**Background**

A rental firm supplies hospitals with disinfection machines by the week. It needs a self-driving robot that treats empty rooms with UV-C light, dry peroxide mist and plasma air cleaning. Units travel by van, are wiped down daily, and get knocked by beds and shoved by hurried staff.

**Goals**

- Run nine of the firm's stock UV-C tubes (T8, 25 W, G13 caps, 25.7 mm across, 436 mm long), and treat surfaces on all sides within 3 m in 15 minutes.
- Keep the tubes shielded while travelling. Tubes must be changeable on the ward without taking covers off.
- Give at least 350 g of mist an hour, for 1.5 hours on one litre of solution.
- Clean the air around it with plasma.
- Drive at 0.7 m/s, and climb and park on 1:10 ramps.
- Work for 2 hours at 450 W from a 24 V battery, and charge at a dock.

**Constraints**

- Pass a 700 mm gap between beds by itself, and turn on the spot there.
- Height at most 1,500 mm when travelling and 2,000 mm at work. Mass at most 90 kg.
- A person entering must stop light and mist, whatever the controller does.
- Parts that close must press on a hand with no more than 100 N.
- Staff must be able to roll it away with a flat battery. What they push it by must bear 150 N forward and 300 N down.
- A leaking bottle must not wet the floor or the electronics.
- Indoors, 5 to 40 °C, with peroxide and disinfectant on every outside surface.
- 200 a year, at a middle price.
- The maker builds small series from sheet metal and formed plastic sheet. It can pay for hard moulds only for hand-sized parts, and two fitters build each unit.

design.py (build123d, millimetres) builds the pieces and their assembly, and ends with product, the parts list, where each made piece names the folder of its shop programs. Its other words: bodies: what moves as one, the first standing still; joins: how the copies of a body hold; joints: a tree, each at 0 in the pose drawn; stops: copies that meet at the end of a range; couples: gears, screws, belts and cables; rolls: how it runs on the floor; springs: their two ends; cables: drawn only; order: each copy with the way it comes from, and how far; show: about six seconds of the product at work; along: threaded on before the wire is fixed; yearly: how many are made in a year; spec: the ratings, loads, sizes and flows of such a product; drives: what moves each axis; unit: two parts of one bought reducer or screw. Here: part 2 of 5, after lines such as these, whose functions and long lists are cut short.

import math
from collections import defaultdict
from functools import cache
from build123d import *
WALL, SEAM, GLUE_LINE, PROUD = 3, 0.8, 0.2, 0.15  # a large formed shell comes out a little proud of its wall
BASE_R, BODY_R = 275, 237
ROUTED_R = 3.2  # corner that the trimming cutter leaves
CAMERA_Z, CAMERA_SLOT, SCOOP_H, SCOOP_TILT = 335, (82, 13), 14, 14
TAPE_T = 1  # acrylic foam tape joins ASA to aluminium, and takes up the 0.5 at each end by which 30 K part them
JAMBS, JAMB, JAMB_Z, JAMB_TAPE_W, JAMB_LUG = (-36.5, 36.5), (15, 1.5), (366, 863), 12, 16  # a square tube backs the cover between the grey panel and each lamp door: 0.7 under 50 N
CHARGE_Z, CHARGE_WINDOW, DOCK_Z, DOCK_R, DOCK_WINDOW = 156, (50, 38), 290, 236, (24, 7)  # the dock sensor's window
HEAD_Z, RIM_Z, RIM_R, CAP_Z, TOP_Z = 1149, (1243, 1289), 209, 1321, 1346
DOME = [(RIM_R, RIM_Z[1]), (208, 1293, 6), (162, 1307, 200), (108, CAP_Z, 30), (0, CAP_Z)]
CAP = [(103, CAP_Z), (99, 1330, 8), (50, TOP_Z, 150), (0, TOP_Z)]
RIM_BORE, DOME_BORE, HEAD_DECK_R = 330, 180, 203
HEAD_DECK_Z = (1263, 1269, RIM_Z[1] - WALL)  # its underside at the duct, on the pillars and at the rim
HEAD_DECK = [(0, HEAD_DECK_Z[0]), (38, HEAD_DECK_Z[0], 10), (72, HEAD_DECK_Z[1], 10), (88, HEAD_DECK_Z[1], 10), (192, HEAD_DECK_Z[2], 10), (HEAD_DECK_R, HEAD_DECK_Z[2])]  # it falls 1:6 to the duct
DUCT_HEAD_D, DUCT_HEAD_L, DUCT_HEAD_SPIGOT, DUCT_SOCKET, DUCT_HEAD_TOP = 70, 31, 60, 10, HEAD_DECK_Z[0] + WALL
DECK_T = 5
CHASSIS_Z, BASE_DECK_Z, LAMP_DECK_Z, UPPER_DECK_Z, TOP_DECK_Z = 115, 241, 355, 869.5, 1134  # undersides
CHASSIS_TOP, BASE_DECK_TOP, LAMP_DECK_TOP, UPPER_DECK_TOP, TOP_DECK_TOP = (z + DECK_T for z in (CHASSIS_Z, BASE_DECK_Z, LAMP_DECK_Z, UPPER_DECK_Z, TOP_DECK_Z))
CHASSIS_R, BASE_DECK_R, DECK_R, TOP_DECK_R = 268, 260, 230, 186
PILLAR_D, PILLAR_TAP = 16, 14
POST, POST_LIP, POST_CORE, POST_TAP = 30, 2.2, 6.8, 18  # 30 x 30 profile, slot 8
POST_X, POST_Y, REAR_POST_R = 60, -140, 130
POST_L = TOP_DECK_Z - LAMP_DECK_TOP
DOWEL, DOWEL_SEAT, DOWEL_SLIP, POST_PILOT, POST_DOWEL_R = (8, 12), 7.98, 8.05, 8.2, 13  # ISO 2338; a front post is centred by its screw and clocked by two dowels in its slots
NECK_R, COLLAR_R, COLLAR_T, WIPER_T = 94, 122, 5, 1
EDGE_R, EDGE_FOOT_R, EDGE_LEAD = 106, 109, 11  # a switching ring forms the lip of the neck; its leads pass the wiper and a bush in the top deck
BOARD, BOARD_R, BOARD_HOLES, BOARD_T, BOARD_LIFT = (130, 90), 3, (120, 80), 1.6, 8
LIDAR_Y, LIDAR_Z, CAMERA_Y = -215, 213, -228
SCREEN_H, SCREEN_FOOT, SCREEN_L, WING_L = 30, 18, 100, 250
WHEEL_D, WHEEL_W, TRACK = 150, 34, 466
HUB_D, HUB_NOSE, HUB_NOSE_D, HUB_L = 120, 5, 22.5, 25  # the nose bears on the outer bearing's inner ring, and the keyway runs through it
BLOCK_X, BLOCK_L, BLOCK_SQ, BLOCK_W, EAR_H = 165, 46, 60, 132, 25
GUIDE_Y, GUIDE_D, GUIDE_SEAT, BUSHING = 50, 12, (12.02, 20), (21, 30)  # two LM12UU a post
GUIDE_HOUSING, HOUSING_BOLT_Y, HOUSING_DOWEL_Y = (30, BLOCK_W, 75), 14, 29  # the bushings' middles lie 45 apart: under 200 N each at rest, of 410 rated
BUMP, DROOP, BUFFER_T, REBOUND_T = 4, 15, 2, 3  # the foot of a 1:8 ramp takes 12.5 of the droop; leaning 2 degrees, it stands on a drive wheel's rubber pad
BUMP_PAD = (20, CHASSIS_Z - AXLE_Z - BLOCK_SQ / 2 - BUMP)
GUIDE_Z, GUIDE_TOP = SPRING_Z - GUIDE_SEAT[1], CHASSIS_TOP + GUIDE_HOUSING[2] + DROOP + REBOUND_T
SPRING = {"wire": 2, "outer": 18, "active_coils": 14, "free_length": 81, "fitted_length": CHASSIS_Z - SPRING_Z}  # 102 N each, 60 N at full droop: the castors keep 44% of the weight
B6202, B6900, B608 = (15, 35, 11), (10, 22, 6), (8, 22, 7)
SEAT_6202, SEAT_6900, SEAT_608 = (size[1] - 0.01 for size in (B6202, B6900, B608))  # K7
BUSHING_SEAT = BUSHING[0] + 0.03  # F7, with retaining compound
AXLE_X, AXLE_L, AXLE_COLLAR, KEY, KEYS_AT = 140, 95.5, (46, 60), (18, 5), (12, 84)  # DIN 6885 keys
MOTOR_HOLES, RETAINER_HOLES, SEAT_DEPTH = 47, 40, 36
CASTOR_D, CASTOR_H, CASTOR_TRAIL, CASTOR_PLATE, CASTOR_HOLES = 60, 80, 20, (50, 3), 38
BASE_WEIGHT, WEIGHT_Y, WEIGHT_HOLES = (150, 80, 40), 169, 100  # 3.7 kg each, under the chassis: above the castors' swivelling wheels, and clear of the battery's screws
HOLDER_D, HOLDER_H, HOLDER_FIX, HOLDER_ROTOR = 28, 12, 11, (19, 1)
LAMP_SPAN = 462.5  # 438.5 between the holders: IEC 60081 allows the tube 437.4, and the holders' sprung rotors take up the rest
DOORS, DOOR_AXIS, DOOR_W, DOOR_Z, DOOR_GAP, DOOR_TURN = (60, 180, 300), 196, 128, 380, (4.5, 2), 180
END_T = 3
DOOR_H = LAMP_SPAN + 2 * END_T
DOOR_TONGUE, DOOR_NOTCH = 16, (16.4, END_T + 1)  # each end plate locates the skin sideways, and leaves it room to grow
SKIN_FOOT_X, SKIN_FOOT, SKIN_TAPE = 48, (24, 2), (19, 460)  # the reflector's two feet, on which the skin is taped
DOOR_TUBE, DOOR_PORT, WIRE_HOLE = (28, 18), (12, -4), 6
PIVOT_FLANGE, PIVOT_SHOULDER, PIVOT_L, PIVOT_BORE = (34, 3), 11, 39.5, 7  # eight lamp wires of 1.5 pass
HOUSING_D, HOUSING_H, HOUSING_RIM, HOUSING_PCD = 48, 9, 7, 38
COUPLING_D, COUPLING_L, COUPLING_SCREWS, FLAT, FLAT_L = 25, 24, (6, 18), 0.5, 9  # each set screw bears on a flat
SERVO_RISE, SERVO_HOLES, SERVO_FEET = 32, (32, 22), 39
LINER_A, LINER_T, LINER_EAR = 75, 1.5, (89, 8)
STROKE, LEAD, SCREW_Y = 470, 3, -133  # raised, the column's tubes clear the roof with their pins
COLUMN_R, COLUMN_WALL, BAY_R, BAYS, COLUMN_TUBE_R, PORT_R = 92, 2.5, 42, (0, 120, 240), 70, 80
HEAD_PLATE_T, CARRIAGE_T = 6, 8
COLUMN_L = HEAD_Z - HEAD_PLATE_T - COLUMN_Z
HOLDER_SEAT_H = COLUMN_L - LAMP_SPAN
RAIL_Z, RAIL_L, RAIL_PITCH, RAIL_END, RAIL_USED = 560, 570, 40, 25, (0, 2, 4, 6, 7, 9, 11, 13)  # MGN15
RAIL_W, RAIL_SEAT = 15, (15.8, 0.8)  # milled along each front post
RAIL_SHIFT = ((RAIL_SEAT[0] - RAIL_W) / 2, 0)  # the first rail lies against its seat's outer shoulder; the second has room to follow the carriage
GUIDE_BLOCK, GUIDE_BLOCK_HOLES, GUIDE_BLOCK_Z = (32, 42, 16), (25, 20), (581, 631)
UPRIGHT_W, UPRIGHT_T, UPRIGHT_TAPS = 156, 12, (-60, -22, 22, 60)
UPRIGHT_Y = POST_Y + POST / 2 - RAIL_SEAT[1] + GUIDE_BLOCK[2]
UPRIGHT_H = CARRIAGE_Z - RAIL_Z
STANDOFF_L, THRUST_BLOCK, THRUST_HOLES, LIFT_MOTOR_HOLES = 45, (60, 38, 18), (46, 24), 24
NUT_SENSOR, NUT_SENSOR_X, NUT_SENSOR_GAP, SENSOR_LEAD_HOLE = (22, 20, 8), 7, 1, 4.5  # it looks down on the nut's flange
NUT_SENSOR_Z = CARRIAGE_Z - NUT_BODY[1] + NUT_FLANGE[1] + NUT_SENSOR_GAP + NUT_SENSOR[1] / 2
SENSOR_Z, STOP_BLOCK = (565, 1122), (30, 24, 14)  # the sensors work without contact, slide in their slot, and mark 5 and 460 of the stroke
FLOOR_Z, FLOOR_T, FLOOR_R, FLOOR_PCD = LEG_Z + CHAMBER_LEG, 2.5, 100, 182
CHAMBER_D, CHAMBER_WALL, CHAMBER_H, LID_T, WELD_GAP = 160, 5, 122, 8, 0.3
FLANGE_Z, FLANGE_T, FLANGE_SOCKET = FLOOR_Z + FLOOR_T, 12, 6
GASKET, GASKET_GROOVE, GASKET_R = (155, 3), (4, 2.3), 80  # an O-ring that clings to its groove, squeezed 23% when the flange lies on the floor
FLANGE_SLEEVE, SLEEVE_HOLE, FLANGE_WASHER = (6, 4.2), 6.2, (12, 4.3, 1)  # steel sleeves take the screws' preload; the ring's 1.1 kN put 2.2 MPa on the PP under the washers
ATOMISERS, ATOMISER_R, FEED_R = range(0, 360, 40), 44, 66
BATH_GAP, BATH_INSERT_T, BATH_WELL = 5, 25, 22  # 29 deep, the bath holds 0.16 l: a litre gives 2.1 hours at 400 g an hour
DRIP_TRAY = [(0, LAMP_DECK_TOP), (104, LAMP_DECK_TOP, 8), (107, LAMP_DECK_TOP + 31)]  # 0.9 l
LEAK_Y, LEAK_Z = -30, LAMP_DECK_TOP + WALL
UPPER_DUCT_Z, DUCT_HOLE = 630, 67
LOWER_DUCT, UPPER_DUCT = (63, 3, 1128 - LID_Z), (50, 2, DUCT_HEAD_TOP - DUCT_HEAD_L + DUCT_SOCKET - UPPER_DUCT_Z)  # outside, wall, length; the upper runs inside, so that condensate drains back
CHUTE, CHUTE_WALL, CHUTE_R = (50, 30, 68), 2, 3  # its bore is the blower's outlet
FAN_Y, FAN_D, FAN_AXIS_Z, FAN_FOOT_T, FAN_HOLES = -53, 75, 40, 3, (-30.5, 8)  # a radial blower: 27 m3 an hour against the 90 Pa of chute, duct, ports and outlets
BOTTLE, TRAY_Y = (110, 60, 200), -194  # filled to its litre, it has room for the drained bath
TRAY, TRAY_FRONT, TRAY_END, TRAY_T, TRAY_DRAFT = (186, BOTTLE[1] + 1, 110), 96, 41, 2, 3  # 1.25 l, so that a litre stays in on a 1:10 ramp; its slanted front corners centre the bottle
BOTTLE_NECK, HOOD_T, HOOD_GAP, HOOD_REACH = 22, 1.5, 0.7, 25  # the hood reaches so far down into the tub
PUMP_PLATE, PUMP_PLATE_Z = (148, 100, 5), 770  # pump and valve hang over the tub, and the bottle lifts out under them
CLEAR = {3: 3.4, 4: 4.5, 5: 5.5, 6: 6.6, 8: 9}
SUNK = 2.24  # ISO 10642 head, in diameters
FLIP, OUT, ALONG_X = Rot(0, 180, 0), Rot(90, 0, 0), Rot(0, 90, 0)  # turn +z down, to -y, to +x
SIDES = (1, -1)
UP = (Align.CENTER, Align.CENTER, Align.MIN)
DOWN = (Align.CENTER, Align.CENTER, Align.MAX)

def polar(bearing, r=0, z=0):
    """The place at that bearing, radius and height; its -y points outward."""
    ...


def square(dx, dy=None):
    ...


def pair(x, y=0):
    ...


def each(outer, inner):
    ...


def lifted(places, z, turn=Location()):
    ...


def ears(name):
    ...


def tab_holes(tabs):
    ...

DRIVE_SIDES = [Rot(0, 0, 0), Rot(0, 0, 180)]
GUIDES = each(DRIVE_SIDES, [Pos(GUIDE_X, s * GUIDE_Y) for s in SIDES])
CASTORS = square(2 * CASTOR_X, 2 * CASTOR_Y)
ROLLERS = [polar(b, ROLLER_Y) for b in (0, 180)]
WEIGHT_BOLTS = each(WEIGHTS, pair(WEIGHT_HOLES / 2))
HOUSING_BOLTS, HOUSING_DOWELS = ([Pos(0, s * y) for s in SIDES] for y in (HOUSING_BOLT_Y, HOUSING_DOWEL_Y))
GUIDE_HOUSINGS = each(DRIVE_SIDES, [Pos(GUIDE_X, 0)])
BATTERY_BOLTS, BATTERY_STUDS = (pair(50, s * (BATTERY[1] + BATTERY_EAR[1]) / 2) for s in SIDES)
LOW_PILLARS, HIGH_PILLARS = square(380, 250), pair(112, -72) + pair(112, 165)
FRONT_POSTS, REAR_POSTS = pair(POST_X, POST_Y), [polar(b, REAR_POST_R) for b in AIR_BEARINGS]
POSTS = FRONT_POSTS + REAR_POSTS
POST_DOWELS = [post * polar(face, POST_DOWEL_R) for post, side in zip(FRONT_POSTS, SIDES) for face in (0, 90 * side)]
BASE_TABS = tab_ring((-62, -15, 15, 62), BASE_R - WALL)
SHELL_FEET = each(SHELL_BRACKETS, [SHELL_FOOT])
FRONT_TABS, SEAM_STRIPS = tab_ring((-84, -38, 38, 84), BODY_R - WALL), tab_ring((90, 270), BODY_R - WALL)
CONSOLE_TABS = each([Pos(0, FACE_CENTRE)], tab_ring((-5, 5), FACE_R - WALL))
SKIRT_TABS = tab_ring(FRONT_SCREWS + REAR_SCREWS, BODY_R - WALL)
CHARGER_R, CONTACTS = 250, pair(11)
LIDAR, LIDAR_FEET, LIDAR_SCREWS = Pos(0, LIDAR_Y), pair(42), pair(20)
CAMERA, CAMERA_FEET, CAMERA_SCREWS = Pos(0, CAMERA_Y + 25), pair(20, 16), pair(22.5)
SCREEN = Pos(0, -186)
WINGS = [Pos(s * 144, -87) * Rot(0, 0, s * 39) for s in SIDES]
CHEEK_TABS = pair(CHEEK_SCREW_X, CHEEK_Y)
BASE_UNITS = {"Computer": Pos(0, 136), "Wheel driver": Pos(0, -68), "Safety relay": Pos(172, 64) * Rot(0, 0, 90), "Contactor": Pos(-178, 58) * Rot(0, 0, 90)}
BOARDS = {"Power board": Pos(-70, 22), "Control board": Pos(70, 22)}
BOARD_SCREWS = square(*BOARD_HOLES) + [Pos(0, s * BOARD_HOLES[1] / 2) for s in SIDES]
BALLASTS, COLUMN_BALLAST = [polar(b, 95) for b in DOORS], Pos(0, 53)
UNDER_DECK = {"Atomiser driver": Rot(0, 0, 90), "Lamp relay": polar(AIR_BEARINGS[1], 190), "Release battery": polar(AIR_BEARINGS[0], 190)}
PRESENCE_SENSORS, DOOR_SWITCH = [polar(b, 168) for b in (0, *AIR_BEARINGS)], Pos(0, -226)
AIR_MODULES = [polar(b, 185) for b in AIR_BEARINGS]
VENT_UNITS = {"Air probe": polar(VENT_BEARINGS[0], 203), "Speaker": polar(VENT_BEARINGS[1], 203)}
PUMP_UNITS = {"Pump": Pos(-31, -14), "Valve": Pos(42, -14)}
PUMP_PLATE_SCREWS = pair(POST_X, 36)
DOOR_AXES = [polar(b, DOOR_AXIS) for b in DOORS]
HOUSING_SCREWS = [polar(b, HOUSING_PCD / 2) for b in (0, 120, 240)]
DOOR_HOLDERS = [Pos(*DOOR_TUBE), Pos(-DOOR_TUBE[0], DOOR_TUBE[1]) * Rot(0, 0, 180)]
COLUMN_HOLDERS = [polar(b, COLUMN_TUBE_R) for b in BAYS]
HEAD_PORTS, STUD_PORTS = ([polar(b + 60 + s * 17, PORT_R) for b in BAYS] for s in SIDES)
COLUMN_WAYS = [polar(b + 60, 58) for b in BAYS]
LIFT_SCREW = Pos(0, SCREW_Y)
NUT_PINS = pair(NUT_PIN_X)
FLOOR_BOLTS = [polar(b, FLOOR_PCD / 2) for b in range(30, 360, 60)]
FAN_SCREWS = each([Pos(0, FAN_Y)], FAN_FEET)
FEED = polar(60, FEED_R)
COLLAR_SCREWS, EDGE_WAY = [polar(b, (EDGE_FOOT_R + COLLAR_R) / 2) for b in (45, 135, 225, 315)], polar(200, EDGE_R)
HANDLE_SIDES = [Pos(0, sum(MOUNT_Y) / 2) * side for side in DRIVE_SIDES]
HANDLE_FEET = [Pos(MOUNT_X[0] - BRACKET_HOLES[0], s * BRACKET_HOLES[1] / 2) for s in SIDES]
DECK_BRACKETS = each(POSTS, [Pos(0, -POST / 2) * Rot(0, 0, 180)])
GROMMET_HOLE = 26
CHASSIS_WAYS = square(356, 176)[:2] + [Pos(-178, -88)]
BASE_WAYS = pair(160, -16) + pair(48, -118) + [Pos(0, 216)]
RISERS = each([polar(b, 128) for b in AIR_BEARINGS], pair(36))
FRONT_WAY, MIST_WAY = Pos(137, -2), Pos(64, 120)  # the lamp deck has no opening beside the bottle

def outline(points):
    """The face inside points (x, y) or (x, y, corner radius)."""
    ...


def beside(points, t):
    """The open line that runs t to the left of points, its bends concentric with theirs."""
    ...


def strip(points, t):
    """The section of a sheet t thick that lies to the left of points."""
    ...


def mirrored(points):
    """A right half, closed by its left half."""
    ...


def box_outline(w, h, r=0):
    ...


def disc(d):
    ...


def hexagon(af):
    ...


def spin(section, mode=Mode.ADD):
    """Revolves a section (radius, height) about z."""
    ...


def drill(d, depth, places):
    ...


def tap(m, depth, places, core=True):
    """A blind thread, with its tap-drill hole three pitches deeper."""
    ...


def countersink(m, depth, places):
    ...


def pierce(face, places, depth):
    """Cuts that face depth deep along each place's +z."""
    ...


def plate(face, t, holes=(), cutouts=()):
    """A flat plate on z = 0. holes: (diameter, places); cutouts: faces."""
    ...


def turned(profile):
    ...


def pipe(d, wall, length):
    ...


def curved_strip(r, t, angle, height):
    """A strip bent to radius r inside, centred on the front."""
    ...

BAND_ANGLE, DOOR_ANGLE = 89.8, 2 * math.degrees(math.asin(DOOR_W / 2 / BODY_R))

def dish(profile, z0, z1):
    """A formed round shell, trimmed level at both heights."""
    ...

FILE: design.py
def make_dome_seal():
    """Bonds the dome to the head deck, and keeps the mist out of the bowl below."""
    with BuildPart() as part:
        spin(outline([(HEAD_DECK_R - 8, RIM_Z[1]), (HEAD_DECK_R, RIM_Z[1]), (HEAD_DECK_R, CAP_Z), (HEAD_DECK_R - 8, CAP_Z)]))
        spin(outline([(0, RIM_Z[1]), (RIM_R - WALL, RIM_Z[1]), *beside(DOME, WALL)[1:]]), Mode.INTERSECT)
    return part.part


def make_cap():
    return dish(CAP, CAP_Z + GLUE_LINE, TOP_Z + 1)


STEM_Z, STEM_TAP = DUCT_HEAD_TOP + 2, 20
STEM_L = TOP_Z - WALL - STEM_Z
STEM = [(8, 0), (8, 12), (22, STEM_L - 8), (22, STEM_L)]


def make_cap_stem():
    """Holds the cap down, and turns the mist outward."""
    with BuildPart() as part:
        spin(outline([(0, 0), *STEM, (0, STEM_L)]))
        tap(8, STEM_TAP, [FLIP])
    return part.part


def make_head_deck():
    """A shallow cone: what settles in the head runs back down the duct, also on a 1:8 ramp."""
    with BuildPart() as part:
        spin(strip(HEAD_DECK, WALL))
        drill(DUCT_HEAD_SPIGOT + 0.4, WALL, [Pos(0, 0, DUCT_HEAD_TOP)])
        drill(CLEAR[5], WALL, lifted(STUD_PORTS, HEAD_DECK_Z[1] + WALL))
    return part.part


DUCT_PORTS, DUCT_HUB_R, DUCT_SPOKE, DUCT_PORT_CORNER = (0, 120, 240), 8, 4, 4.2  # three quarters of the duct's bore stay open


def duct_port():
    """One of the windows between the spokes that carry the cap's stud."""
    with BuildSketch() as port:
        Circle(UPPER_DUCT[0] / 2 - UPPER_DUCT[1])
        Circle(DUCT_HUB_R, mode=Mode.SUBTRACT)
        for s in SIDES:
            with Locations(Rot(0, 0, s * (90 - 180 / len(DUCT_PORTS))) * Pos(0, DUCT_SPOKE / 2)):
                Rectangle(2 * DUCT_HEAD_D, DUCT_HEAD_D, align=(Align.CENTER, Align.MIN), mode=Mode.INTERSECT)
        fillet(port.vertices(), DUCT_PORT_CORNER)
    return port.face()


def make_duct_head():
    with BuildPart() as part:
        Cylinder(DUCT_HEAD_D / 2, DUCT_HEAD_L - WALL, align=UP)
        Cylinder(DUCT_HEAD_SPIGOT / 2, DUCT_HEAD_L, align=UP)
        drill(UPPER_DUCT[0] + 0.2, DUCT_SOCKET, [FLIP])
        pierce(duct_port(), [polar(b) for b in DUCT_PORTS], DUCT_HEAD_L)
        drill(8, DUCT_HEAD_L, [Pos(0, 0, DUCT_HEAD_L)])
    return part.part


DUCT_BUSH = [(LOWER_DUCT[0] / 2, -11), (LOWER_DUCT[0] / 2, 0), (LOWER_DUCT[0] / 2 - LOWER_DUCT[1] - 0.1, 0), (LOWER_DUCT[0] / 2 - LOWER_DUCT[1] - 0.1, 14)]
DUCT_BUSH_BORE = UPPER_DUCT[0] + 0.6
RING_SEAT, RING_LIP = (UPPER_DUCT[0] + 8, 4), 0.5  # a PTFE lip ring: it holds the blower's 300 Pa, and drags 5 N dry
RING_CATCH = (RING_SEAT[0] - 0.6, 2)  # it snaps in behind this rim
RING_Z = DUCT_BUSH[0][1] + RING_CATCH[1]


def make_duct_bush():
    bore, catch, mouth = DUCT_BUSH_BORE / 2, RING_CATCH[0] / 2, DUCT_BUSH[0][1]
    with BuildPart() as part:
        spin(outline([(catch + 0.5, mouth), *DUCT_BUSH, (bore, DUCT_BUSH[-1][1]), (bore, RING_Z), (catch, RING_Z), (catch, RING_Z - 0.5)]))
        drill(*RING_SEAT, [Pos(0, 0, RING_Z) * FLIP])
    return part.part


def make_upper_duct():
    outer, inner = UPPER_DUCT[0] / 2, UPPER_DUCT[0] / 2 - UPPER_DUCT[1]
    return turned([(inner, 0), (outer - 1, 0), (outer, 1), (outer, UPPER_DUCT[2]), (inner, UPPER_DUCT[2])])


def pillar(d, length, m):
    with BuildPart() as part:
        Cylinder(d / 2, length, align=UP)
        chamfer(part.edges().filter_by(GeomType.CIRCLE), 0.5)
        tap(m, PILLAR_TAP, [FLIP, Pos(0, 0, length)])
    return part.part


HEAD_PILLAR = (12, HEAD_DECK_Z[1] - HEAD_Z - WALL, 5)
LOW_PILLAR = (PILLAR_D, BASE_DECK_Z - CHASSIS_TOP, 6)
HIGH_PILLAR = (PILLAR_D, LAMP_DECK_Z - BASE_DECK_TOP, 6)
GUIDE_POST = (GUIDE_D, GUIDE_TOP - GUIDE_Z, 6)


def make_head_pillar():
    return pillar(*HEAD_PILLAR)


# ---------------------------------------------------------------- frame
def make_low_pillar():
    return pillar(*LOW_PILLAR)


def make_high_pillar():
    return pillar(*HIGH_PILLAR)


def make_chassis_plate():
    wheel_bays = [side * Pos(260, 0) * box_outline(102, 148, 8) for side in DRIVE_SIDES]
    holes = [(5, BATTERY_STUDS), (CLEAR[5], BATTERY_BOLTS), (CLEAR[6], LOW_PILLARS), (GUIDE_D + 1, GUIDES), (GROMMET_HOLE, CHASSIS_WAYS),
             (6, each(GUIDE_HOUSINGS, HOUSING_BOLTS)), (DOWEL_SEAT, each(GUIDE_HOUSINGS, HOUSING_DOWELS)), (4, tab_holes(BASE_TABS) + SHELL_FEET)]
    with BuildPart() as part:
        add(plate(disc(2 * CHASSIS_R), DECK_T, holes, wheel_bays + [p * box_outline(90, 130, 20) for p in pair(70)]))
        countersink(6, DECK_T, lifted(each(CASTORS + ROLLERS, square(CASTOR_HOLES)) + WEIGHT_BOLTS, DECK_T))
    return part.part


RISER_H = CHASSIS_Z - CASTOR_H


def make_castor_riser():
    return plate(box_outline(CASTOR_PLATE[0], CASTOR_PLATE[0]), RISER_H, [(CLEAR[6], square(CASTOR_HOLES))])


def make_base_weight():
    """Ballast, sawn from flat bar 80 x 40."""
    return plate(box_outline(*BASE_WEIGHT[:2]), BASE_WEIGHT[2], [(CLEAR[6], pair(WEIGHT_HOLES / 2))])


def screen_feet(length):
    return pair(length / 2 - 14, SCREEN_FOOT - 6.5)


def make_base_deck():
    tapped = [p for name, at in BASE_UNITS.items() for p in each([at], ears(name))] + each([LIDAR], LIDAR_FEET) + each([SCREEN], screen_feet(SCREEN_L)) + each(WINGS, screen_feet(WING_L))
    tapped += tab_holes(CHEEK_TABS)
    holes = [(4, tapped), (3, each(BOARDS.values(), BOARD_SCREWS)), (CLEAR[6], LOW_PILLARS + HIGH_PILLARS), (GROMMET_HOLE, BASE_WAYS)]
    return plate(disc(2 * BASE_DECK_R), DECK_T, holes, [LIDAR * box_outline(52, 52, 1), *[at * box_outline(96, 56, 10) for at in (*BOARDS.values(), BASE_UNITS["Computer"])]])


LAMP_WAYS, UPPER_WAYS = [*RISERS, FRONT_WAY, MIST_WAY], RISERS
POST_HOLES = [(POST_PILOT, FRONT_POSTS), (DOWEL_SEAT, POST_DOWELS), (CLEAR[8], REAR_POSTS)]
TOP_DOWELS = POST_DOWELS[:2] + POST_DOWELS[3:]  # at the top the second front post can shift along x, and is clamped where the raised carriage holds it
TOP_POST_HOLES = [(POST_PILOT, POSTS[:1]), (DOWEL_SEAT, TOP_DOWELS), (CLEAR[8], POSTS[1:])]


def make_lamp_deck():
    tapped = (each(DOOR_AXES, HOUSING_SCREWS + pair(*LINER_EAR)) + each(BALLASTS, ears("Ballast")) + each(AIR_MODULES, ears("Air module")) + FLOOR_BOLTS
              + [p for name, at in UNDER_DECK.items() for p in each([at], ears(name))] + each([LIFT_SCREW], square(*THRUST_HOLES)) + tab_holes(SKIRT_TABS) + each([CAMERA], CAMERA_FEET))
    holes = [(4, tapped), (CLEAR[3], each([LIFT_SCREW], square(LIFT_MOTOR_HOLES))), (CLEAR[6], HIGH_PILLARS), (14, DOOR_AXES), (22.3, [LIFT_SCREW]), (GROMMET_HOLE, LAMP_WAYS), *POST_HOLES]
    with BuildSketch() as shape:
        Circle(DECK_R)
        add([polar(b, BODY_R - WALL - 5.5) * box_outline(JAMB_LUG, 10, 2) for b in JAMBS])  # lugs back the cover at the jambs' feet
    return plate(shape.face(), DECK_T, holes)


def make_upper_deck():
    with BuildSketch() as shape:
        Circle(DECK_R)
        add(Pos(0, -210) * box_outline(120, 56, 6))
    with BuildSketch() as well:
        Circle(COLUMN_R + 5)
        add(Pos(0, -101) * box_outline(UPRIGHT_W + 6, 110, 3))
    tapped = each(DOOR_AXES, HOUSING_SCREWS + pair(*LINER_EAR) + pair(SERVO_FEET)) + tab_holes(FRONT_TABS + CONSOLE_TABS) + [p for name, at in VENT_UNITS.items() for p in each([at], ears(name))]
    holes = [(4, tapped + each([DOOR_SWITCH], ears("Door switch"))), (5, each(HANDLE_SIDES, HANDLE_FEET) + tab_holes(DECK_BRACKETS)), (14, DOOR_AXES), (GROMMET_HOLE, UPPER_WAYS)]
    return plate(shape.face(), DECK_T, holes, [well.face(), *[at * box_outline(POST + 0.5, POST + 0.5, 1) for at in REAR_POSTS]])


def make_top_deck():
    holes = [(2 * NECK_R + 4, [Pos()]), (4, COLLAR_SCREWS + each(PRESENCE_SENSORS, ears("Presence sensor"))), (10, [LIFT_SCREW, EDGE_WAY]),
             (56, [polar(b, 148) for b in (60, 88, 155, 180, 205, 272, 300)]), *TOP_POST_HOLES]
    return plate(disc(2 * TOP_DECK_R), DECK_T, holes)


def make_neck_collar():
    return plate(disc(2 * COLLAR_R), COLLAR_T, [(2 * EDGE_FOOT_R, [Pos()]), (CLEAR[4], COLLAR_SCREWS)])


def make_neck_wiper():
    return plate(disc(2 * COLLAR_R), WIPER_T, [(2 * COLUMN_R - 0.6, [Pos()]), (CLEAR[4], COLLAR_SCREWS), (EDGE_LEAD, [EDGE_WAY])])


@cache
def post_section():
    half = POST / 2
    slot = outline(mirrored([(4.5, half - 9.2), (8.2, half - 5.5, 0.5), (8.2, half - POST_LIP, 0.5), (4.1, half - POST_LIP), (4.1, half + 1)]))
    with BuildSketch() as section:
        RectangleRounded(POST, POST, 2)
        add([Rot(0, 0, a) * slot for a in range(0, 360, 90)], mode=Mode.SUBTRACT)
        Circle(POST_CORE / 2, mode=Mode.SUBTRACT)
    return section.face()


def make_post():
    with BuildPart() as part:
        extrude(post_section(), POST_L)
        tap(8, POST_TAP, [FLIP, Pos(0, 0, POST_L)], core=False)
    return part.part


def make_rail_post():
    with BuildPart() as part:
        add(make_post())
        pierce(box_outline(RAIL_SEAT[0], 2 * RAIL_SEAT[1]), [Pos(0, POST / 2)], POST_L)
    return part.part


def screen(length):
    with BuildPart() as part:
        extrude(Plane.YZ * strip([(0, SCREEN_H), (0, 0, 3), (SCREEN_FOOT, 0)], 1.5), length / 2, both=True)
        drill(CLEAR[4], 1.5, lifted(screen_feet(length), 1.5))
    return part.part


def make_lidar_screen():
    return screen(SCREEN_L)


def make_slot_wing():
    return screen(WING_L)


def hat(inside, rise, foot, depth):
    """A 2 mm hat bracket: feet on z = 0, the top's upper face at rise."""
    with BuildPart() as part:
        extrude(Plane.XZ * strip([(-foot, 0), (-inside, 0, 4), (-inside, rise - 2, 2), (inside, rise - 2, 2), (inside, 0, 4), (foot, 0)], 2), depth / 2, both=True)
    return part.part


def make_lidar_cradle():
    rise = BASE_DECK_Z - LIDAR_Z + 2
    with BuildPart() as part:
        add(hat(28, rise, 50, 44))
        drill(CLEAR[4], 2, lifted(LIDAR_FEET, 2))
        drill(CLEAR[3], 2, lifted(LIDAR_SCREWS, rise))
    return part.part


def make_camera_bracket():
    drop = LAMP_DECK_Z - CAMERA_Z
    with BuildPart() as part:
        extrude(Plane.YZ * strip([(24, 0), (0, 0, 4), (0, -drop - 10)], 2), 32, both=True)
        drill(CLEAR[4], 2, CAMERA_FEET)
        drill(CLEAR[3], 2, [p * Pos(0, 0, -drop) * OUT for p in CAMERA_SCREWS])
    return part.part


CONTACT, CHARGER_NOSE = (18, 28, 3), -24
CONTACT_GRIP, CONTACT_NUT_H, CONTACT_NUT_POCKET = 12, 2.4, (5.8, 3)  # a nut locks each contact on its screw, and the lead's ring lug lies between two more, so that no plastic carries contact pressure


def make_charge_block():
    """Its flange is bonded behind the rear base shell, so that it comes off with it."""
    with BuildPart() as part:
        extrude(Pos(0, -16) * OUT * box_outline(CHARGE_WINDOW[0] + 20, CHARGE_WINDOW[1] + 20, 6), 10)
        with Locations((0, CHARGER_R)):
            Cylinder(BASE_R - WALL, 100, mode=Mode.INTERSECT)
        extrude(Pos(0, -10) * OUT * box_outline(CHARGE_WINDOW[0] - 2, CHARGE_WINDOW[1] - 2, ROUTED_R), -CHARGER_NOSE - 10)
        pierce(box_outline(CONTACT[0] + 0.6, CONTACT[1] + 0.6, 2), [p * Pos(0, CHARGER_NOSE + 2) * OUT for p in CONTACTS], 3)
        pierce(hexagon(CONTACT_NUT_POCKET[0]), [p * Pos(0, CHARGER_NOSE + 2) * OUT * FLIP for p in CONTACTS], CONTACT_NUT_POCKET[1])
        drill(CLEAR[3], 30, [p * Pos(0, CHARGER_NOSE) * OUT for p in CONTACTS])
    return part.part


def make_charge_contact():
    with BuildPart() as part:
        extrude(box_outline(*CONTACT[:2], 2), CONTACT[2])
        countersink(3, CONTACT[2], [Pos(0, 0, CONTACT[2])])
    return part.part


def bare_board():
    return plate(box_outline(*BOARD, BOARD_R), BOARD_T, [(3.2, BOARD_SCREWS)])


def make_power_board():
    return bare_board()


def make_control_board():
    return bare_board()


# ---------------------------------------------------------------- wheel drives
BLOCK_OUTLINE = mirrored([(BLOCK_W / 2, -BLOCK_SQ / 2, 2), (BLOCK_W / 2, EAR_H - BLOCK_SQ / 2, 2), (BLOCK_SQ / 2, EAR_H - BLOCK_SQ / 2, 8.5), (BLOCK_SQ / 2, BLOCK_SQ / 2, 2)])
BLOCK_PILOT = 30


def make_drive_block():
    """The axle runs along z, from the motor's face at z = 0; +y is up."""
    seats = [Pos(s * GUIDE_Y, EAR_H - BLOCK_SQ / 2, BLOCK_L / 2) * Rot(-90, 0, 0) for s in SIDES]
    with BuildPart() as part:
        extrude(outline(BLOCK_OUTLINE), BLOCK_L)
        drill(BLOCK_PILOT, BLOCK_L, [FLIP])
        drill(SEAT_6202, SEAT_DEPTH, [Pos(0, 0, BLOCK_L)])
        drill(CLEAR[6], EAR_H, seats)
        drill(*GUIDE_SEAT, seats)
        lead_in(SEAT_6202, [Pos(0, 0, BLOCK_L)])
        lead_in(GUIDE_SEAT[0], seats)
        tap(4, 10, lifted(square(RETAINER_HOLES), BLOCK_L))
        tap(5, 12, lifted(square(MOTOR_HOLES), 0, FLIP))
    return part.part


def lead_in(d, places):
    with Locations(*lifted(places, 0, FLIP)):
        Cone(d / 2 + 0.5, d / 2 - 0.5, 1, align=UP, mode=Mode.SUBTRACT)


DOWEL_DEPTH = 9


def make_guide_housing():
    """Stands on the chassis; a drive's two posts slide in it."""
    bores = [Pos(0, s * GUIDE_Y) * FLIP for s in SIDES]
    with BuildPart() as part:
        Box(*GUIDE_HOUSING, align=UP)
        drill(BUSHING_SEAT, GUIDE_HOUSING[2], bores)
        lead_in(BUSHING_SEAT, bores)
        drill(CLEAR[6], GUIDE_HOUSING[2], lifted(HOUSING_BOLTS, 0, FLIP))
        drill(DOWEL_SLIP, DOWEL_DEPTH, lifted(HOUSING_DOWELS, 0, FLIP))
        lead_in(DOWEL_SLIP, lifted(HOUSING_DOWELS, 0, FLIP))
    return part.part


BUSHING_SPACER = (20, 2, GUIDE_HOUSING[2] - 2 * BUSHING[1])


def make_bushing_spacer():
    return pipe(*BUSHING_SPACER)


def make_wheel_retainer():
    return plate(box_outline(52, 52, 6), 2, [(BLOCK_PILOT, [Pos()]), (CLEAR[4], square(RETAINER_HOLES))])


AXLE_R = B6202[0] / 2
AXLE = [(AXLE_R - 0.5, 0), (AXLE_R, 0.5), (AXLE_R, AXLE_COLLAR[0]), (10, AXLE_COLLAR[0]), (10, AXLE_COLLAR[1]), (AXLE_R, AXLE_COLLAR[1]), (AXLE_R, AXLE_L - 0.5), (AXLE_R - 0.5, AXLE_L)]
KEY_FLOOR = AXLE_R - 3
KEY_SEATS = [Pos(0, KEY_FLOOR, z) * Plane.ZX.location for z in KEYS_AT]


def make_axle():
    with BuildPart() as part:
        spin(outline([(0, 0), *AXLE, (0, AXLE_L)]))
        pierce(box_outline(*KEY, KEY[1] / 2), KEY_SEATS, 5)
        tap(5, 12, [Pos(0, 0, AXLE_L)])
    return part.part


HUB_BORE, HUB_KEYWAY, HUB_HOLES = B6202[0] + 0.03, 9.9, [polar(b, 37) for b in range(0, 360, 60)]


def make_wheel_hub():
    end = HUB_NOSE + WHEEL_W
    with BuildPart() as part:
        spin(outline([(HUB_BORE / 2, 0), (HUB_NOSE_D / 2, 0), (HUB_NOSE_D / 2, HUB_NOSE), (HUB_D / 2 - 1, HUB_NOSE), (HUB_D / 2, HUB_NOSE + 1), (HUB_D / 2, end), (HUB_D / 2 - 6, end), (HUB_D / 2 - 6, HUB_L), (HUB_BORE / 2, HUB_L)]))
        pierce(outline(mirrored([(KEY[1] / 2, 0), (KEY[1] / 2, HUB_KEYWAY)])), [Rot(0, 0, -90)], HUB_L)
        drill(24, HUB_L, lifted(HUB_HOLES, HUB_L))
    return part.part


def make_guide_post():
    return pillar(*GUIDE_POST)


def make_suspension_spring():
    return pipe(SPRING["outer"], SPRING["wire"], SPRING["fitted_length"])


def make_buffer():
    return plate(disc(16), BUFFER_T)


def make_bump_pad():
    return plate(disc(BUMP_PAD[0]), BUMP_PAD[1])


def make_rebound_ring():
    return plate(disc(24), REBOUND_T, [(GUIDE_D - 0.4, [Pos()])])


# ---------------------------------------------------------------- lamp doors
def behind_skin(inset=0):
    """All that lies within the body's wall, seen from a door's axis."""
    return Pos(0, DOOR_AXIS) * disc(2 * (BODY_R - WALL - inset))


def make_door_skin():
    with BuildPart() as part:
        add(curved_strip(BODY_R - WALL, WALL, DOOR_ANGLE, DOOR_H))
        pierce(box_outline(DOOR_NOTCH[0], 2 * DOOR_NOTCH[1]), [Pos(0, 0, z) * OUT for z in (0, DOOR_H)], 300)
    return part.part


SKIN_TAPE_BEARING = math.degrees(math.asin(SKIN_FOOT_X / (BODY_R - WALL)))


def make_skin_tape():
    r = BODY_R - WALL - TAPE_T
    return curved_strip(r, TAPE_T, math.degrees(SKIN_TAPE[0] / r), SKIN_TAPE[1])


@cache
def reflector_section():
    mirror_line = [(-58, 22), (-44, 1, 6), (-9, 1, 3), (0, 14, 2.5), (9, 1, 3), (44, 1, 6), (58, 22)]
    with BuildSketch() as feet:
        add(behind_skin(TAPE_T))
        add(behind_skin(TAPE_T + SKIN_FOOT[1]), mode=Mode.SUBTRACT)
        with Locations(*pair(SKIN_FOOT_X, -40)):
            Rectangle(SKIN_FOOT[0], 40, mode=Mode.INTERSECT)
    with BuildSketch() as section:
        add(strip(mirror_line[::-1], 1.8))
        with Locations(*pair(39, 0)):
            Rectangle(2, 33.5 - TAPE_T, align=(Align.CENTER, Align.MAX))
        add(feet.sketch)
        fillet([v for v in section.vertices() if 37.9 < abs(v.X) < 40.1 and -33 < v.Y < -29], 1)
        with Locations(*pair(*DOOR_PORT)):
            Circle(4.2)
            Circle(1.65, mode=Mode.SUBTRACT)
    return section.face()


REFLECTOR_WAYS = [Pos(s * DOOR_TUBE[0], 2, z) * Rot(-90, 0, 0) for s in SIDES for z in (8, LAMP_SPAN - 8)]


def make_door_reflector():
    with BuildPart() as part:
        extrude(reflector_section(), LAMP_SPAN)
        tap(4, 12, lifted(pair(*DOOR_PORT), 0, FLIP) + lifted(pair(*DOOR_PORT), LAMP_SPAN), core=False)
        drill(WIRE_HOLE, 4, REFLECTOR_WAYS)
    return part.part


def holder_holes(holders, z, thickness, turn):
    """The screw and the peg of each lamp holder; the screw's head lies at height z."""
    countersink(3, thickness, lifted(each(holders, [Pos(HOLDER_FIX, 0)]), z, turn))
    drill(3.3, thickness, lifted(each(holders, [Pos(-HOLDER_FIX, 0)]), z, turn))

def make_door_end():
    with BuildPart() as part:
        with BuildSketch():
            add(outline(mirrored([(61, -50), (61, 26, 6), (36, 35, 10)])))
            add(behind_skin(0.3), mode=Mode.INTERSECT)
            Rectangle(DOOR_TONGUE, 50, align=(Align.CENTER, Align.MAX))
            add(behind_skin(-WALL), mode=Mode.INTERSECT)
        extrude(amount=END_T)
        drill(CLEAR[4], END_T, lifted(pair(*DOOR_PORT), END_T))
        drill(PIVOT_BORE + 0.2, END_T, [Pos(0, 0, END_T)])
        holder_holes(DOOR_HOLDERS, 0, END_T, FLIP)
    return part.part


PIVOT_R = B6900[0] / 2
PIVOT = [(PIVOT_FLANGE[0] / 2, 0), (PIVOT_FLANGE[0] / 2, PIVOT_FLANGE[1]), (PIVOT_R + 1.5, PIVOT_FLANGE[1]), (PIVOT_R + 1.5, PIVOT_SHOULDER), (PIVOT_R, PIVOT_SHOULDER),
         (PIVOT_R, PIVOT_L - 0.5), (PIVOT_R - 0.5, PIVOT_L)]
PIVOT_HOLES = pair(*DOOR_PORT)


def flat(d, z):
    """The flat for a set screw, on a shaft d across, from z upward."""
    with Locations((0, FLAT - d / 2, z)):
        Box(d, FLAT, FLAT_L, align=(Align.CENTER, Align.MAX, Align.MIN), mode=Mode.SUBTRACT)


def make_door_pivot():
    with BuildPart() as part:
        spin(outline([(PIVOT_BORE / 2, 0), *PIVOT, (PIVOT_BORE / 2, PIVOT_L)]))
        drill(CLEAR[4], PIVOT_FLANGE[1], lifted(PIVOT_HOLES, PIVOT_FLANGE[1]))
        flat(2 * PIVOT_R, PIVOT_L - FLAT_L)
    return part.part


HOUSING = [(HOUSING_D / 2, 0), (HOUSING_D / 2, HOUSING_RIM), (14, HOUSING_RIM), (14, HOUSING_H)]
HOUSING_BORE = [(SEAT_6900 / 2 + 0.5, HOUSING_H), (SEAT_6900 / 2, HOUSING_H - 0.5), (SEAT_6900 / 2, HOUSING_H - B6900[2]), (9.5, HOUSING_H - B6900[2]), (9.5, 0)]


def make_bearing_flange():
    with BuildPart() as part:
        spin(outline(HOUSING + HOUSING_BORE))
        drill(CLEAR[4], HOUSING_RIM, lifted(HOUSING_SCREWS, HOUSING_RIM))
    return part.part


def make_servo_bracket():
    with BuildPart() as part:
        add(hat(26, SERVO_RISE, SERVO_FEET + 7, 32))
        drill(CLEAR[4], 2, lifted(pair(SERVO_FEET), 2))
        drill(CLEAR[3], 2, lifted(square(*SERVO_HOLES), SERVO_RISE))
        drill(12.3, 2, [Pos(0, 0, SERVO_RISE)])
    return part.part


LINER_H = UPPER_DECK_Z - LAMP_DECK_TOP


def make_bay_liner():
    """Five facets round a door; its ears are screwed to the decks above and below."""
    a, b, t, ear_w = LINER_A, LINER_A * math.tan(math.pi / 8), LINER_T, 24
    with BuildPart() as part:
        extrude(strip([(-a, -14), (-a, b, t), (-b, a, t), (b, a, t), (a, b, t), (a, -14)], t), LINER_H)
        with BuildPart(mode=Mode.PRIVATE) as ear:
            extrude(Plane.XZ * strip([(a, 6), (a, 0, 2 * t), (LINER_EAR[0] + 7, 0)], t), ear_w / 2, both=True)
            drill(CLEAR[4], t, [Pos(LINER_EAR[0], 0, t)])
        for turn in DRIVE_SIDES:
            for end in (Pos(0, LINER_EAR[1]), Pos(0, LINER_EAR[1], LINER_H) * Rot(180, 0, 0)):
                with Locations(end * turn * Pos(a, 0, 0)):
                    Box(4 * t, ear_w + 4, 12, mode=Mode.SUBTRACT)
                add(end * turn * ear.part)
    return part.part


# ---------------------------------------------------------------- lift
@cache
def column_section():
    bays, ports = [polar(b, COLUMN_R) for b in BAYS], HEAD_PORTS + STUD_PORTS
    with BuildSketch() as room:
        Circle(COLUMN_R - COLUMN_WALL)
        with Locations(*bays):
            Circle(BAY_R + COLUMN_WALL, mode=Mode.SUBTRACT)
        fillet(room.vertices(), 2)
        with Locations(*ports):
            Circle(5, mode=Mode.SUBTRACT)
            Rectangle(4, 11, align=(Align.CENTER, Align.MAX), mode=Mode.SUBTRACT)
    with BuildSketch() as section:
        Circle(COLUMN_R)
        with Locations(*bays):
            Circle(BAY_R, mode=Mode.SUBTRACT)
        fillet(section.vertices(), 3)
        add(room.sketch, mode=Mode.SUBTRACT)
        with Locations(*ports):
            Circle(2.1, mode=Mode.SUBTRACT)
    return section.face()


COLUMN_WIRE_HOLES = [polar(b, COLUMN_R - BAY_R + 1, z) * OUT for b in BAYS for z in (HOLDER_SEAT_H + 8, COLUMN_L - 8)]


def make_lamp_column():
    with BuildPart() as part:
        extrude(column_section(), COLUMN_L)
        tap(5, 15, lifted(HEAD_PORTS + STUD_PORTS, 0, FLIP) + lifted(HEAD_PORTS + STUD_PORTS, COLUMN_L), core=False)
        drill(WIRE_HOLE, 5, COLUMN_WIRE_HOLES)
    return part.part


HOLDER_SEAT_D = 32


def make_holder_seat():
    """Raises a lower lamp holder above the carriage."""
    return plate(disc(HOLDER_SEAT_D), HOLDER_SEAT_H, [(CLEAR[3], pair(HOLDER_FIX))])


def make_head_plate():
    with BuildPart() as part:
        add(plate(disc(2 * COLUMN_R), HEAD_PLATE_T, [(DUCT_HOLE, [Pos()]), (CLEAR[5], STUD_PORTS), (10, COLUMN_WAYS[2:])]))
        countersink(5, HEAD_PLATE_T, lifted(HEAD_PORTS, HEAD_PLATE_T))
        holder_holes(lifted(COLUMN_HOLDERS, 0, Rot(0, 0, 180)), HEAD_PLATE_T, HEAD_PLATE_T, Location())
    return part.part


UPRIGHT_SCREWS = [Pos(x, UPRIGHT_Y + UPRIGHT_T / 2) for x in UPRIGHT_TAPS]
SENSOR_RELIEF_X = POST_X - POST / 2  # between the posts the plate's edge is flush with the upright, and passes the upper sensor clear


def make_carriage_plate():
    relief = [(24, UPRIGHT_Y, 3), (SENSOR_RELIEF_X, UPRIGHT_Y, 3), (SENSOR_RELIEF_X + 3, UPRIGHT_Y - 3, 3)]
    with BuildSketch() as shape:
        Circle(COLUMN_R)
        add(outline(mirrored([(24, SCREW_Y - 20, 8), *relief, (UPRIGHT_W / 2, UPRIGHT_Y - 3, 3), (UPRIGHT_W / 2, -20)])))
    holes = [(DUCT_HOLE, [Pos()]), (10, COLUMN_WAYS[::2]), (14, [LIFT_SCREW]), (4, each([LIFT_SCREW], NUT_PINS) + each([COLUMN_BALLAST], ears("Ballast")))]
    with BuildPart() as part:
        add(plate(shape.face(), CARRIAGE_T, holes))
        countersink(5, CARRIAGE_T, lifted(HEAD_PORTS + STUD_PORTS, 0, FLIP) + lifted(UPRIGHT_SCREWS, CARRIAGE_T))
        countersink(3, CARRIAGE_T, lifted(each(COLUMN_HOLDERS, [Pos(HOLDER_FIX, 0)]), 0, FLIP))
    return part.part


UPRIGHT_HOLES = [Pos(s * POST_X + shift, UPRIGHT_T, z - RAIL_Z) * Rot(-90, 0, 0) * hole for s, shift in zip(SIDES, RAIL_SHIFT) for z in GUIDE_BLOCK_Z for hole in square(*GUIDE_BLOCK_HOLES)]
SENSOR_SEAT = Pos(0, 0, NUT_SENSOR_Z - RAIL_Z) * OUT
SENSOR_SCREWS = each([SENSOR_SEAT], pair(NUT_SENSOR_X))


def make_carriage_upright():
    """Its face on the guide blocks and its edge under the carriage plate are milled square to each other: they aim the column."""
    with BuildPart() as part:
        Box(UPRIGHT_W, UPRIGHT_T, UPRIGHT_H, align=(Align.CENTER, Align.MIN, Align.MIN))
        drill(CLEAR[3], UPRIGHT_T, UPRIGHT_HOLES)
        drill(SENSOR_LEAD_HOLE, UPRIGHT_T, [SENSOR_SEAT])
        drill(3, UPRIGHT_T, SENSOR_SCREWS)
        tap(5, 14, [Pos(x, UPRIGHT_T / 2, UPRIGHT_H) for x in UPRIGHT_TAPS])
    return part.part


RAIL_HOLES = [Pos(0, RAIL_END + k * RAIL_PITCH) for k in range(14)]
RAIL_SCREWS = [RAIL_HOLES[k] for k in RAIL_USED]


def make_nut_strip():
    return plate(Pos(0, RAIL_L / 2) * box_outline(12, RAIL_L), 4, [(3, RAIL_SCREWS)])


def make_stop_block():
    return plate(box_outline(*STOP_BLOCK[:2]), STOP_BLOCK[2], [(CLEAR[5], [Pos()])])


THRUST_CLEAR = 19


def make_thrust_block():
    top = Pos(0, 0, THRUST_BLOCK[2])
    with BuildPart() as part:
        Box(*THRUST_BLOCK, align=UP)
        drill(THRUST_CLEAR, THRUST_BLOCK[2], [top])
        drill(SEAT_608, 2 * B608[2], [top])
        lead_in(SEAT_608, [top])
        drill(CLEAR[4], THRUST_BLOCK[2], each([top], square(*THRUST_HOLES)))
    return part.part


def make_thrust_cover():
    return plate(box_outline(*THRUST_BLOCK[:2], 3), 2, [(THRUST_CLEAR, [Pos()]), (CLEAR[4], square(*THRUST_HOLES))])


# ---------------------------------------------------------------- mist unit
def make_atomiser_floor():
    return plate(disc(2 * FLOOR_R), FLOOR_T, [(CLEAR[4], FLOOR_BOLTS), (22.2, [polar(b, ATOMISER_R) for b in ATOMISERS]), (8.2, [Pos(), FEED])])


def make_chamber_flange():
    """The wall stands in its socket; the O-ring lies in its underside."""
    with BuildPart() as part:
        add(plate(disc(2 * FLOOR_R), FLANGE_T, [(CHAMBER_D - 2 * CHAMBER_WALL, [Pos()]), (SLEEVE_HOLE, FLOOR_BOLTS)]))
        drill(CHAMBER_D + WELD_GAP, FLANGE_SOCKET, [Pos(0, 0, FLANGE_T)])
        spin(Pos(GASKET_R, 0) * box_outline(GASKET_GROOVE[0], 2 * GASKET_GROOVE[1]), Mode.SUBTRACT)
    return part.part


def make_chamber_wall():
    return pipe(CHAMBER_D, CHAMBER_WALL, CHAMBER_H)


def chute_bore():
    return box_outline(CHUTE[0] - 2 * CHUTE_WALL, CHUTE[1] - 2 * CHUTE_WALL, CHUTE_R - CHUTE_WALL)


def chute_seat():
    return Pos(0, FAN_Y) * box_outline(CHUTE[0] + WELD_GAP, CHUTE[1] + WELD_GAP, CHUTE_R + WELD_GAP / 2)


LID_D, FAN_PILOT, BATH_WELLS = CHAMBER_D - 2 * CHAMBER_WALL - WELD_GAP, 2.3, [Pos(), *[polar(b, ATOMISER_R) for b in ATOMISERS]]


def make_chamber_lid():
    return plate(disc(LID_D), LID_T, [(LOWER_DUCT[0] + WELD_GAP, [Pos()]), (FAN_PILOT, FAN_SCREWS)], [chute_seat()])


def make_bath_insert():
    """Fills the bath but for a well over each atomiser and one for the float; the gap under it joins them."""
    return plate(disc(LID_D), BATH_INSERT_T, [(BATH_WELL, BATH_WELLS)])


def make_drip_tray():
    """Lies under the whole chamber, whose legs stand in it and hold it down."""
    with BuildPart() as part:
        add(dish(DRIP_TRAY, LAMP_DECK_TOP - 1, DRIP_TRAY[-1][1]))
        drill(CLEAR[4], WALL, lifted(FLOOR_BOLTS, LEAK_Z))
    return part.part


def make_lower_duct():
    return pipe(*LOWER_DUCT)


def make_air_chute():
    """The baffle: it leads the fan's air down onto the liquid."""
    return plate(box_outline(*CHUTE[:2], CHUTE_R), CHUTE[2], cutouts=[chute_bore()])


def tray_body(grow, height):
    """The room in the bottle's tub, grown by a wall."""
    wider, (width, depth, _) = grow * math.tan(math.radians(45 - TRAY_DRAFT / 2)), TRAY
    side = beside([(0, -depth / 2), (TRAY_FRONT / 2, -depth / 2, 10), (width / 2, depth / 2 - TRAY_END, 10), (width / 2, depth / 2, 10), (0, depth / 2)], -wider)
    with BuildPart() as part:
        extrude(Pos(0, 0, TRAY_T - grow) * outline(mirrored(side[1:-1])), height - TRAY_T + grow, taper=-TRAY_DRAFT)
        fillet(part.edges().group_by(Axis.Z)[0], 5 + grow)
    return part.part


def make_bottle_tray():
    """A closed tub that holds the whole litre, and catches what drips from pump and valve."""
    with BuildPart() as part:
        add(tray_body(TRAY_T, TRAY[2]))
        add(tray_body(0, TRAY[2] + 1), mode=Mode.SUBTRACT)
    return part.part


def make_bottle_hood():
    """Rests on the bottle's cap, and leads a jet from the bottle down into the tub. Folded and cemented from sheet."""
    length, width = (side + 2 * HOOD_GAP for side in BOTTLE[:2])
    height, r = TRAY_T + BOTTLE[2] + BOTTLE_NECK - TRAY[2] + HOOD_REACH, 10 + HOOD_GAP
    with BuildPart() as part:
        extrude(box_outline(length + 2 * HOOD_T, width + 2 * HOOD_T, r + HOOD_T), height + HOOD_T)
        pierce(box_outline(length, width, r), [Pos()], height)
        drill(7, HOOD_T, [Pos(0, 0, height + HOOD_T)])
    return part.part


def make_pump_plate():
    return plate(box_outline(*PUMP_PLATE[:2], 5), PUMP_PLATE[2], [(CLEAR[5], PUMP_PLATE_SCREWS), (4, [p for name, at in PUMP_UNITS.items() for p in each([at], ears(name))])])


# ---------------------------------------------------------------- bought parts
SOCKET = {3: 2, 4: 2.5, 5: 3, 6: 4, 8: 5}
HEAD_D = {"ISO7380": {3: 5.7, 4: 7.6, 5: 9.5, 6: 10.5, 8: 14}, "ISO4762": {3: 5.5, 4: 7, 5: 8.5, 6: 10}}


@cache
def make_screw(standard, m, length):
    r = m / 2
    if standard == "ISO7380":
        top, rim = 0.55 * m, HEAD_D[standard][m] / 2
        head = [(r, 0), (rim, 0), (rim, 0.15 * top), (0.8 * rim, 0.65 * top), (0.42 * rim, top)]
    elif standard == "ISO4762":
        top, rim = m, HEAD_D[standard][m] / 2
        head = [(r, 0), (rim, 0), (rim, top)]
    elif standard == "ISO10642":
        top, head = 0, [(r, r - SUNK * r), (SUNK * r, 0)]
    else:
        top, head = 0, [(r, 0)]
    with BuildPart() as part:
        spin(outline([(0, -length), (r - 0.1 * m, -length), (r, 0.1 * m - length), *head, (0, top)]))
        pierce(hexagon(SOCKET[m] if standard != "ISO4026" else m / 2), [Pos(0, 0, top) * FLIP], 0.4 * m)
    return part.part


def make_fan_screw():
    return turned([(0, -9.5), (1.45, -7.2), (1.45, 0), (2.75, 0), (2.75, 1.4), (1.8, 2.4), (0, 2.4)])


def nut(m, af, height):
    return plate(hexagon(af), height, [(m, [Pos()])])


def lock_nut(m, af, height, overall):
    with BuildPart() as part:
        extrude(hexagon(af), height)
        Cylinder(0.45 * af, overall, align=UP)
        drill(m, overall, [FLIP])
    return part.part


def make_dowel():
    d, length = DOWEL
    return turned([(0, 0), (0.4 * d, 0), (d / 2, 0.1 * d), (d / 2, length - 0.1 * d), (0.4 * d, length), (0, length)])


def make_battery_stud():
    with BuildPart() as part:
        spin(outline([(0, -DECK_T), (2.5, -DECK_T), (2.5, 0), (3.5, 0), (3.5, 3.3), (6, 3.3), (6, 6.3), (0, 6.3)]))
        pierce(hexagon(3), [Pos(0, 0, 6.3) * FLIP], 2.5)
    return part.part


COUPLING_TAPS = [polar(0, COUPLING_D / 2, z) * OUT for z in COUPLING_SCREWS]


def oldham(lower, upper):
    """Two hubs, and between them the disc that takes up an offset."""
    r, mid = COUPLING_D / 2, COUPLING_L / 2
    with BuildPart() as part:
        spin(outline([(lower / 2 + 0.01, 0), (r, 0), (r, mid - 2), (r - 0.5, mid - 2), (r - 0.5, mid + 2), (r, mid + 2), (r, COUPLING_L),
                      (upper / 2 + 0.01, COUPLING_L), (upper / 2 + 0.01, mid), (lower / 2 + 0.01, mid)]))
        drill(4, r, COUPLING_TAPS)
    return part.part


def make_end_washer():
    return plate(disc(24), 2, [(6.4, [Pos()])])


SLOT_NUT_H = 5.8


def make_slot_nut():
    with BuildPart() as part:
        extrude(box_outline(12, 20, 1), 4)
        extrude(box_outline(7.8, 20), SLOT_NUT_H)
        drill(5, SLOT_NUT_H, [FLIP])
    return part.part


def standoff(m, af, length, stud=DECK_T):
    with BuildPart() as part:
        extrude(hexagon(af), length)
        Cylinder(m / 2, stud, align=DOWN)
        drill(m, min(12, length - 1.5), [Pos(0, 0, length)])
    return part.part


def inner_ring(bore, outside, width):
    return pipe(bore + 0.32 * (outside - bore), 0.16 * (outside - bore), width)


def outer_ring(bore, outside, width):
    seal, lip = (bore + 0.32 * (outside - bore)) / 2 + 0.05, (outside - 0.25 * (outside - bore)) / 2
    return turned([(seal, 0.3), (lip, 0.3), (lip, 0), (outside / 2, 0), (outside / 2, width), (lip, width), (lip, width - 0.3), (seal, width - 0.3)])


def make_grommet():
    groove, rim, bore = GROMMET_HOLE / 2, GROMMET_HOLE / 2 + 1.5, GROMMET_HOLE / 2 - 2
    return turned([(bore, -2, 1), (rim - 1, -2), (rim - 0.7, 0), (groove, 0), (groove, DECK_T), (rim, DECK_T), (rim, DECK_T + 2, 1), (bore, DECK_T + 2, 1)])


def make_lead_grommet():
    groove, rim, bore = WIRE_HOLE / 2, WIRE_HOLE / 2 + 1, WIRE_HOLE / 2 - 1
    return turned([(bore, -3.5), (rim - 0.5, -3.5), (rim - 0.4, -2.6), (groove, -2.6), (groove, 0), (rim, 0), (rim, 1), (bore, 1)])


def make_cable_bush():
    return turned([(3.8, -6), (4.8, -6), (5.2, -5), (5.2, 0), (7, 0), (7, 1.5), (3.8, 1.5)])


def make_pivot_sleeve():
    length = END_T + PIVOT_L + 2
    return turned([(3.25, -length), (PIVOT_BORE / 2 + 0.04, -length), (PIVOT_BORE / 2 + 0.04, 0), (5, 0), (5, 0.5), (3.25, 0.5)])


def make_duct_ring():
    """Its case sits tight in the bush, and a thin lip leans on the duct."""
    case, h, duct = RING_SEAT[0] / 2 + 0.04, RING_SEAT[1], UPPER_DUCT[0] / 2 - 0.04
    return turned([(case, 0), (case, h), (case - 1, h), (case - 1, RING_LIP), (case - 2, RING_LIP), (duct + RING_LIP, h - 0.5), (duct, h - 0.5), (duct, h - 0.5 - RING_LIP), (case - 2.4, 0)])


def make_key():
    return plate(box_outline(*KEY, KEY[1] / 2), KEY[1])


def make_tyre():
    return turned([(HUB_D / 2 + 0.03, 0), (WHEEL_D / 2, 0, 5), (WHEEL_D / 2, WHEEL_W, 5), (HUB_D / 2 + 0.03, WHEEL_W)])


def make_wheel_motor():
    """Flange, planetary gear, motor, brake and encoder, along -z."""
    with BuildPart() as part:
        spin(outline([(0, -155), (20, -155, 2), (20, -142), (24, -142), (24, -118), (25.5, -118), (25.5, -58), (26, -58), (26, 0), (14.98, 0), (14.98, 2), (12.1, 2), (12.1, -11.9), (17.1, -11.9), (17.1, -20.1), (12.1, -20.1), (12.1, -28.2), (0, -28.2)]))
        add(Pos(0, 0, -8) * plate(box_outline(BLOCK_SQ, BLOCK_SQ, 5), 8, [(30, [Pos()]), (CLEAR[5], square(MOTOR_HOLES))]))
    return part.part
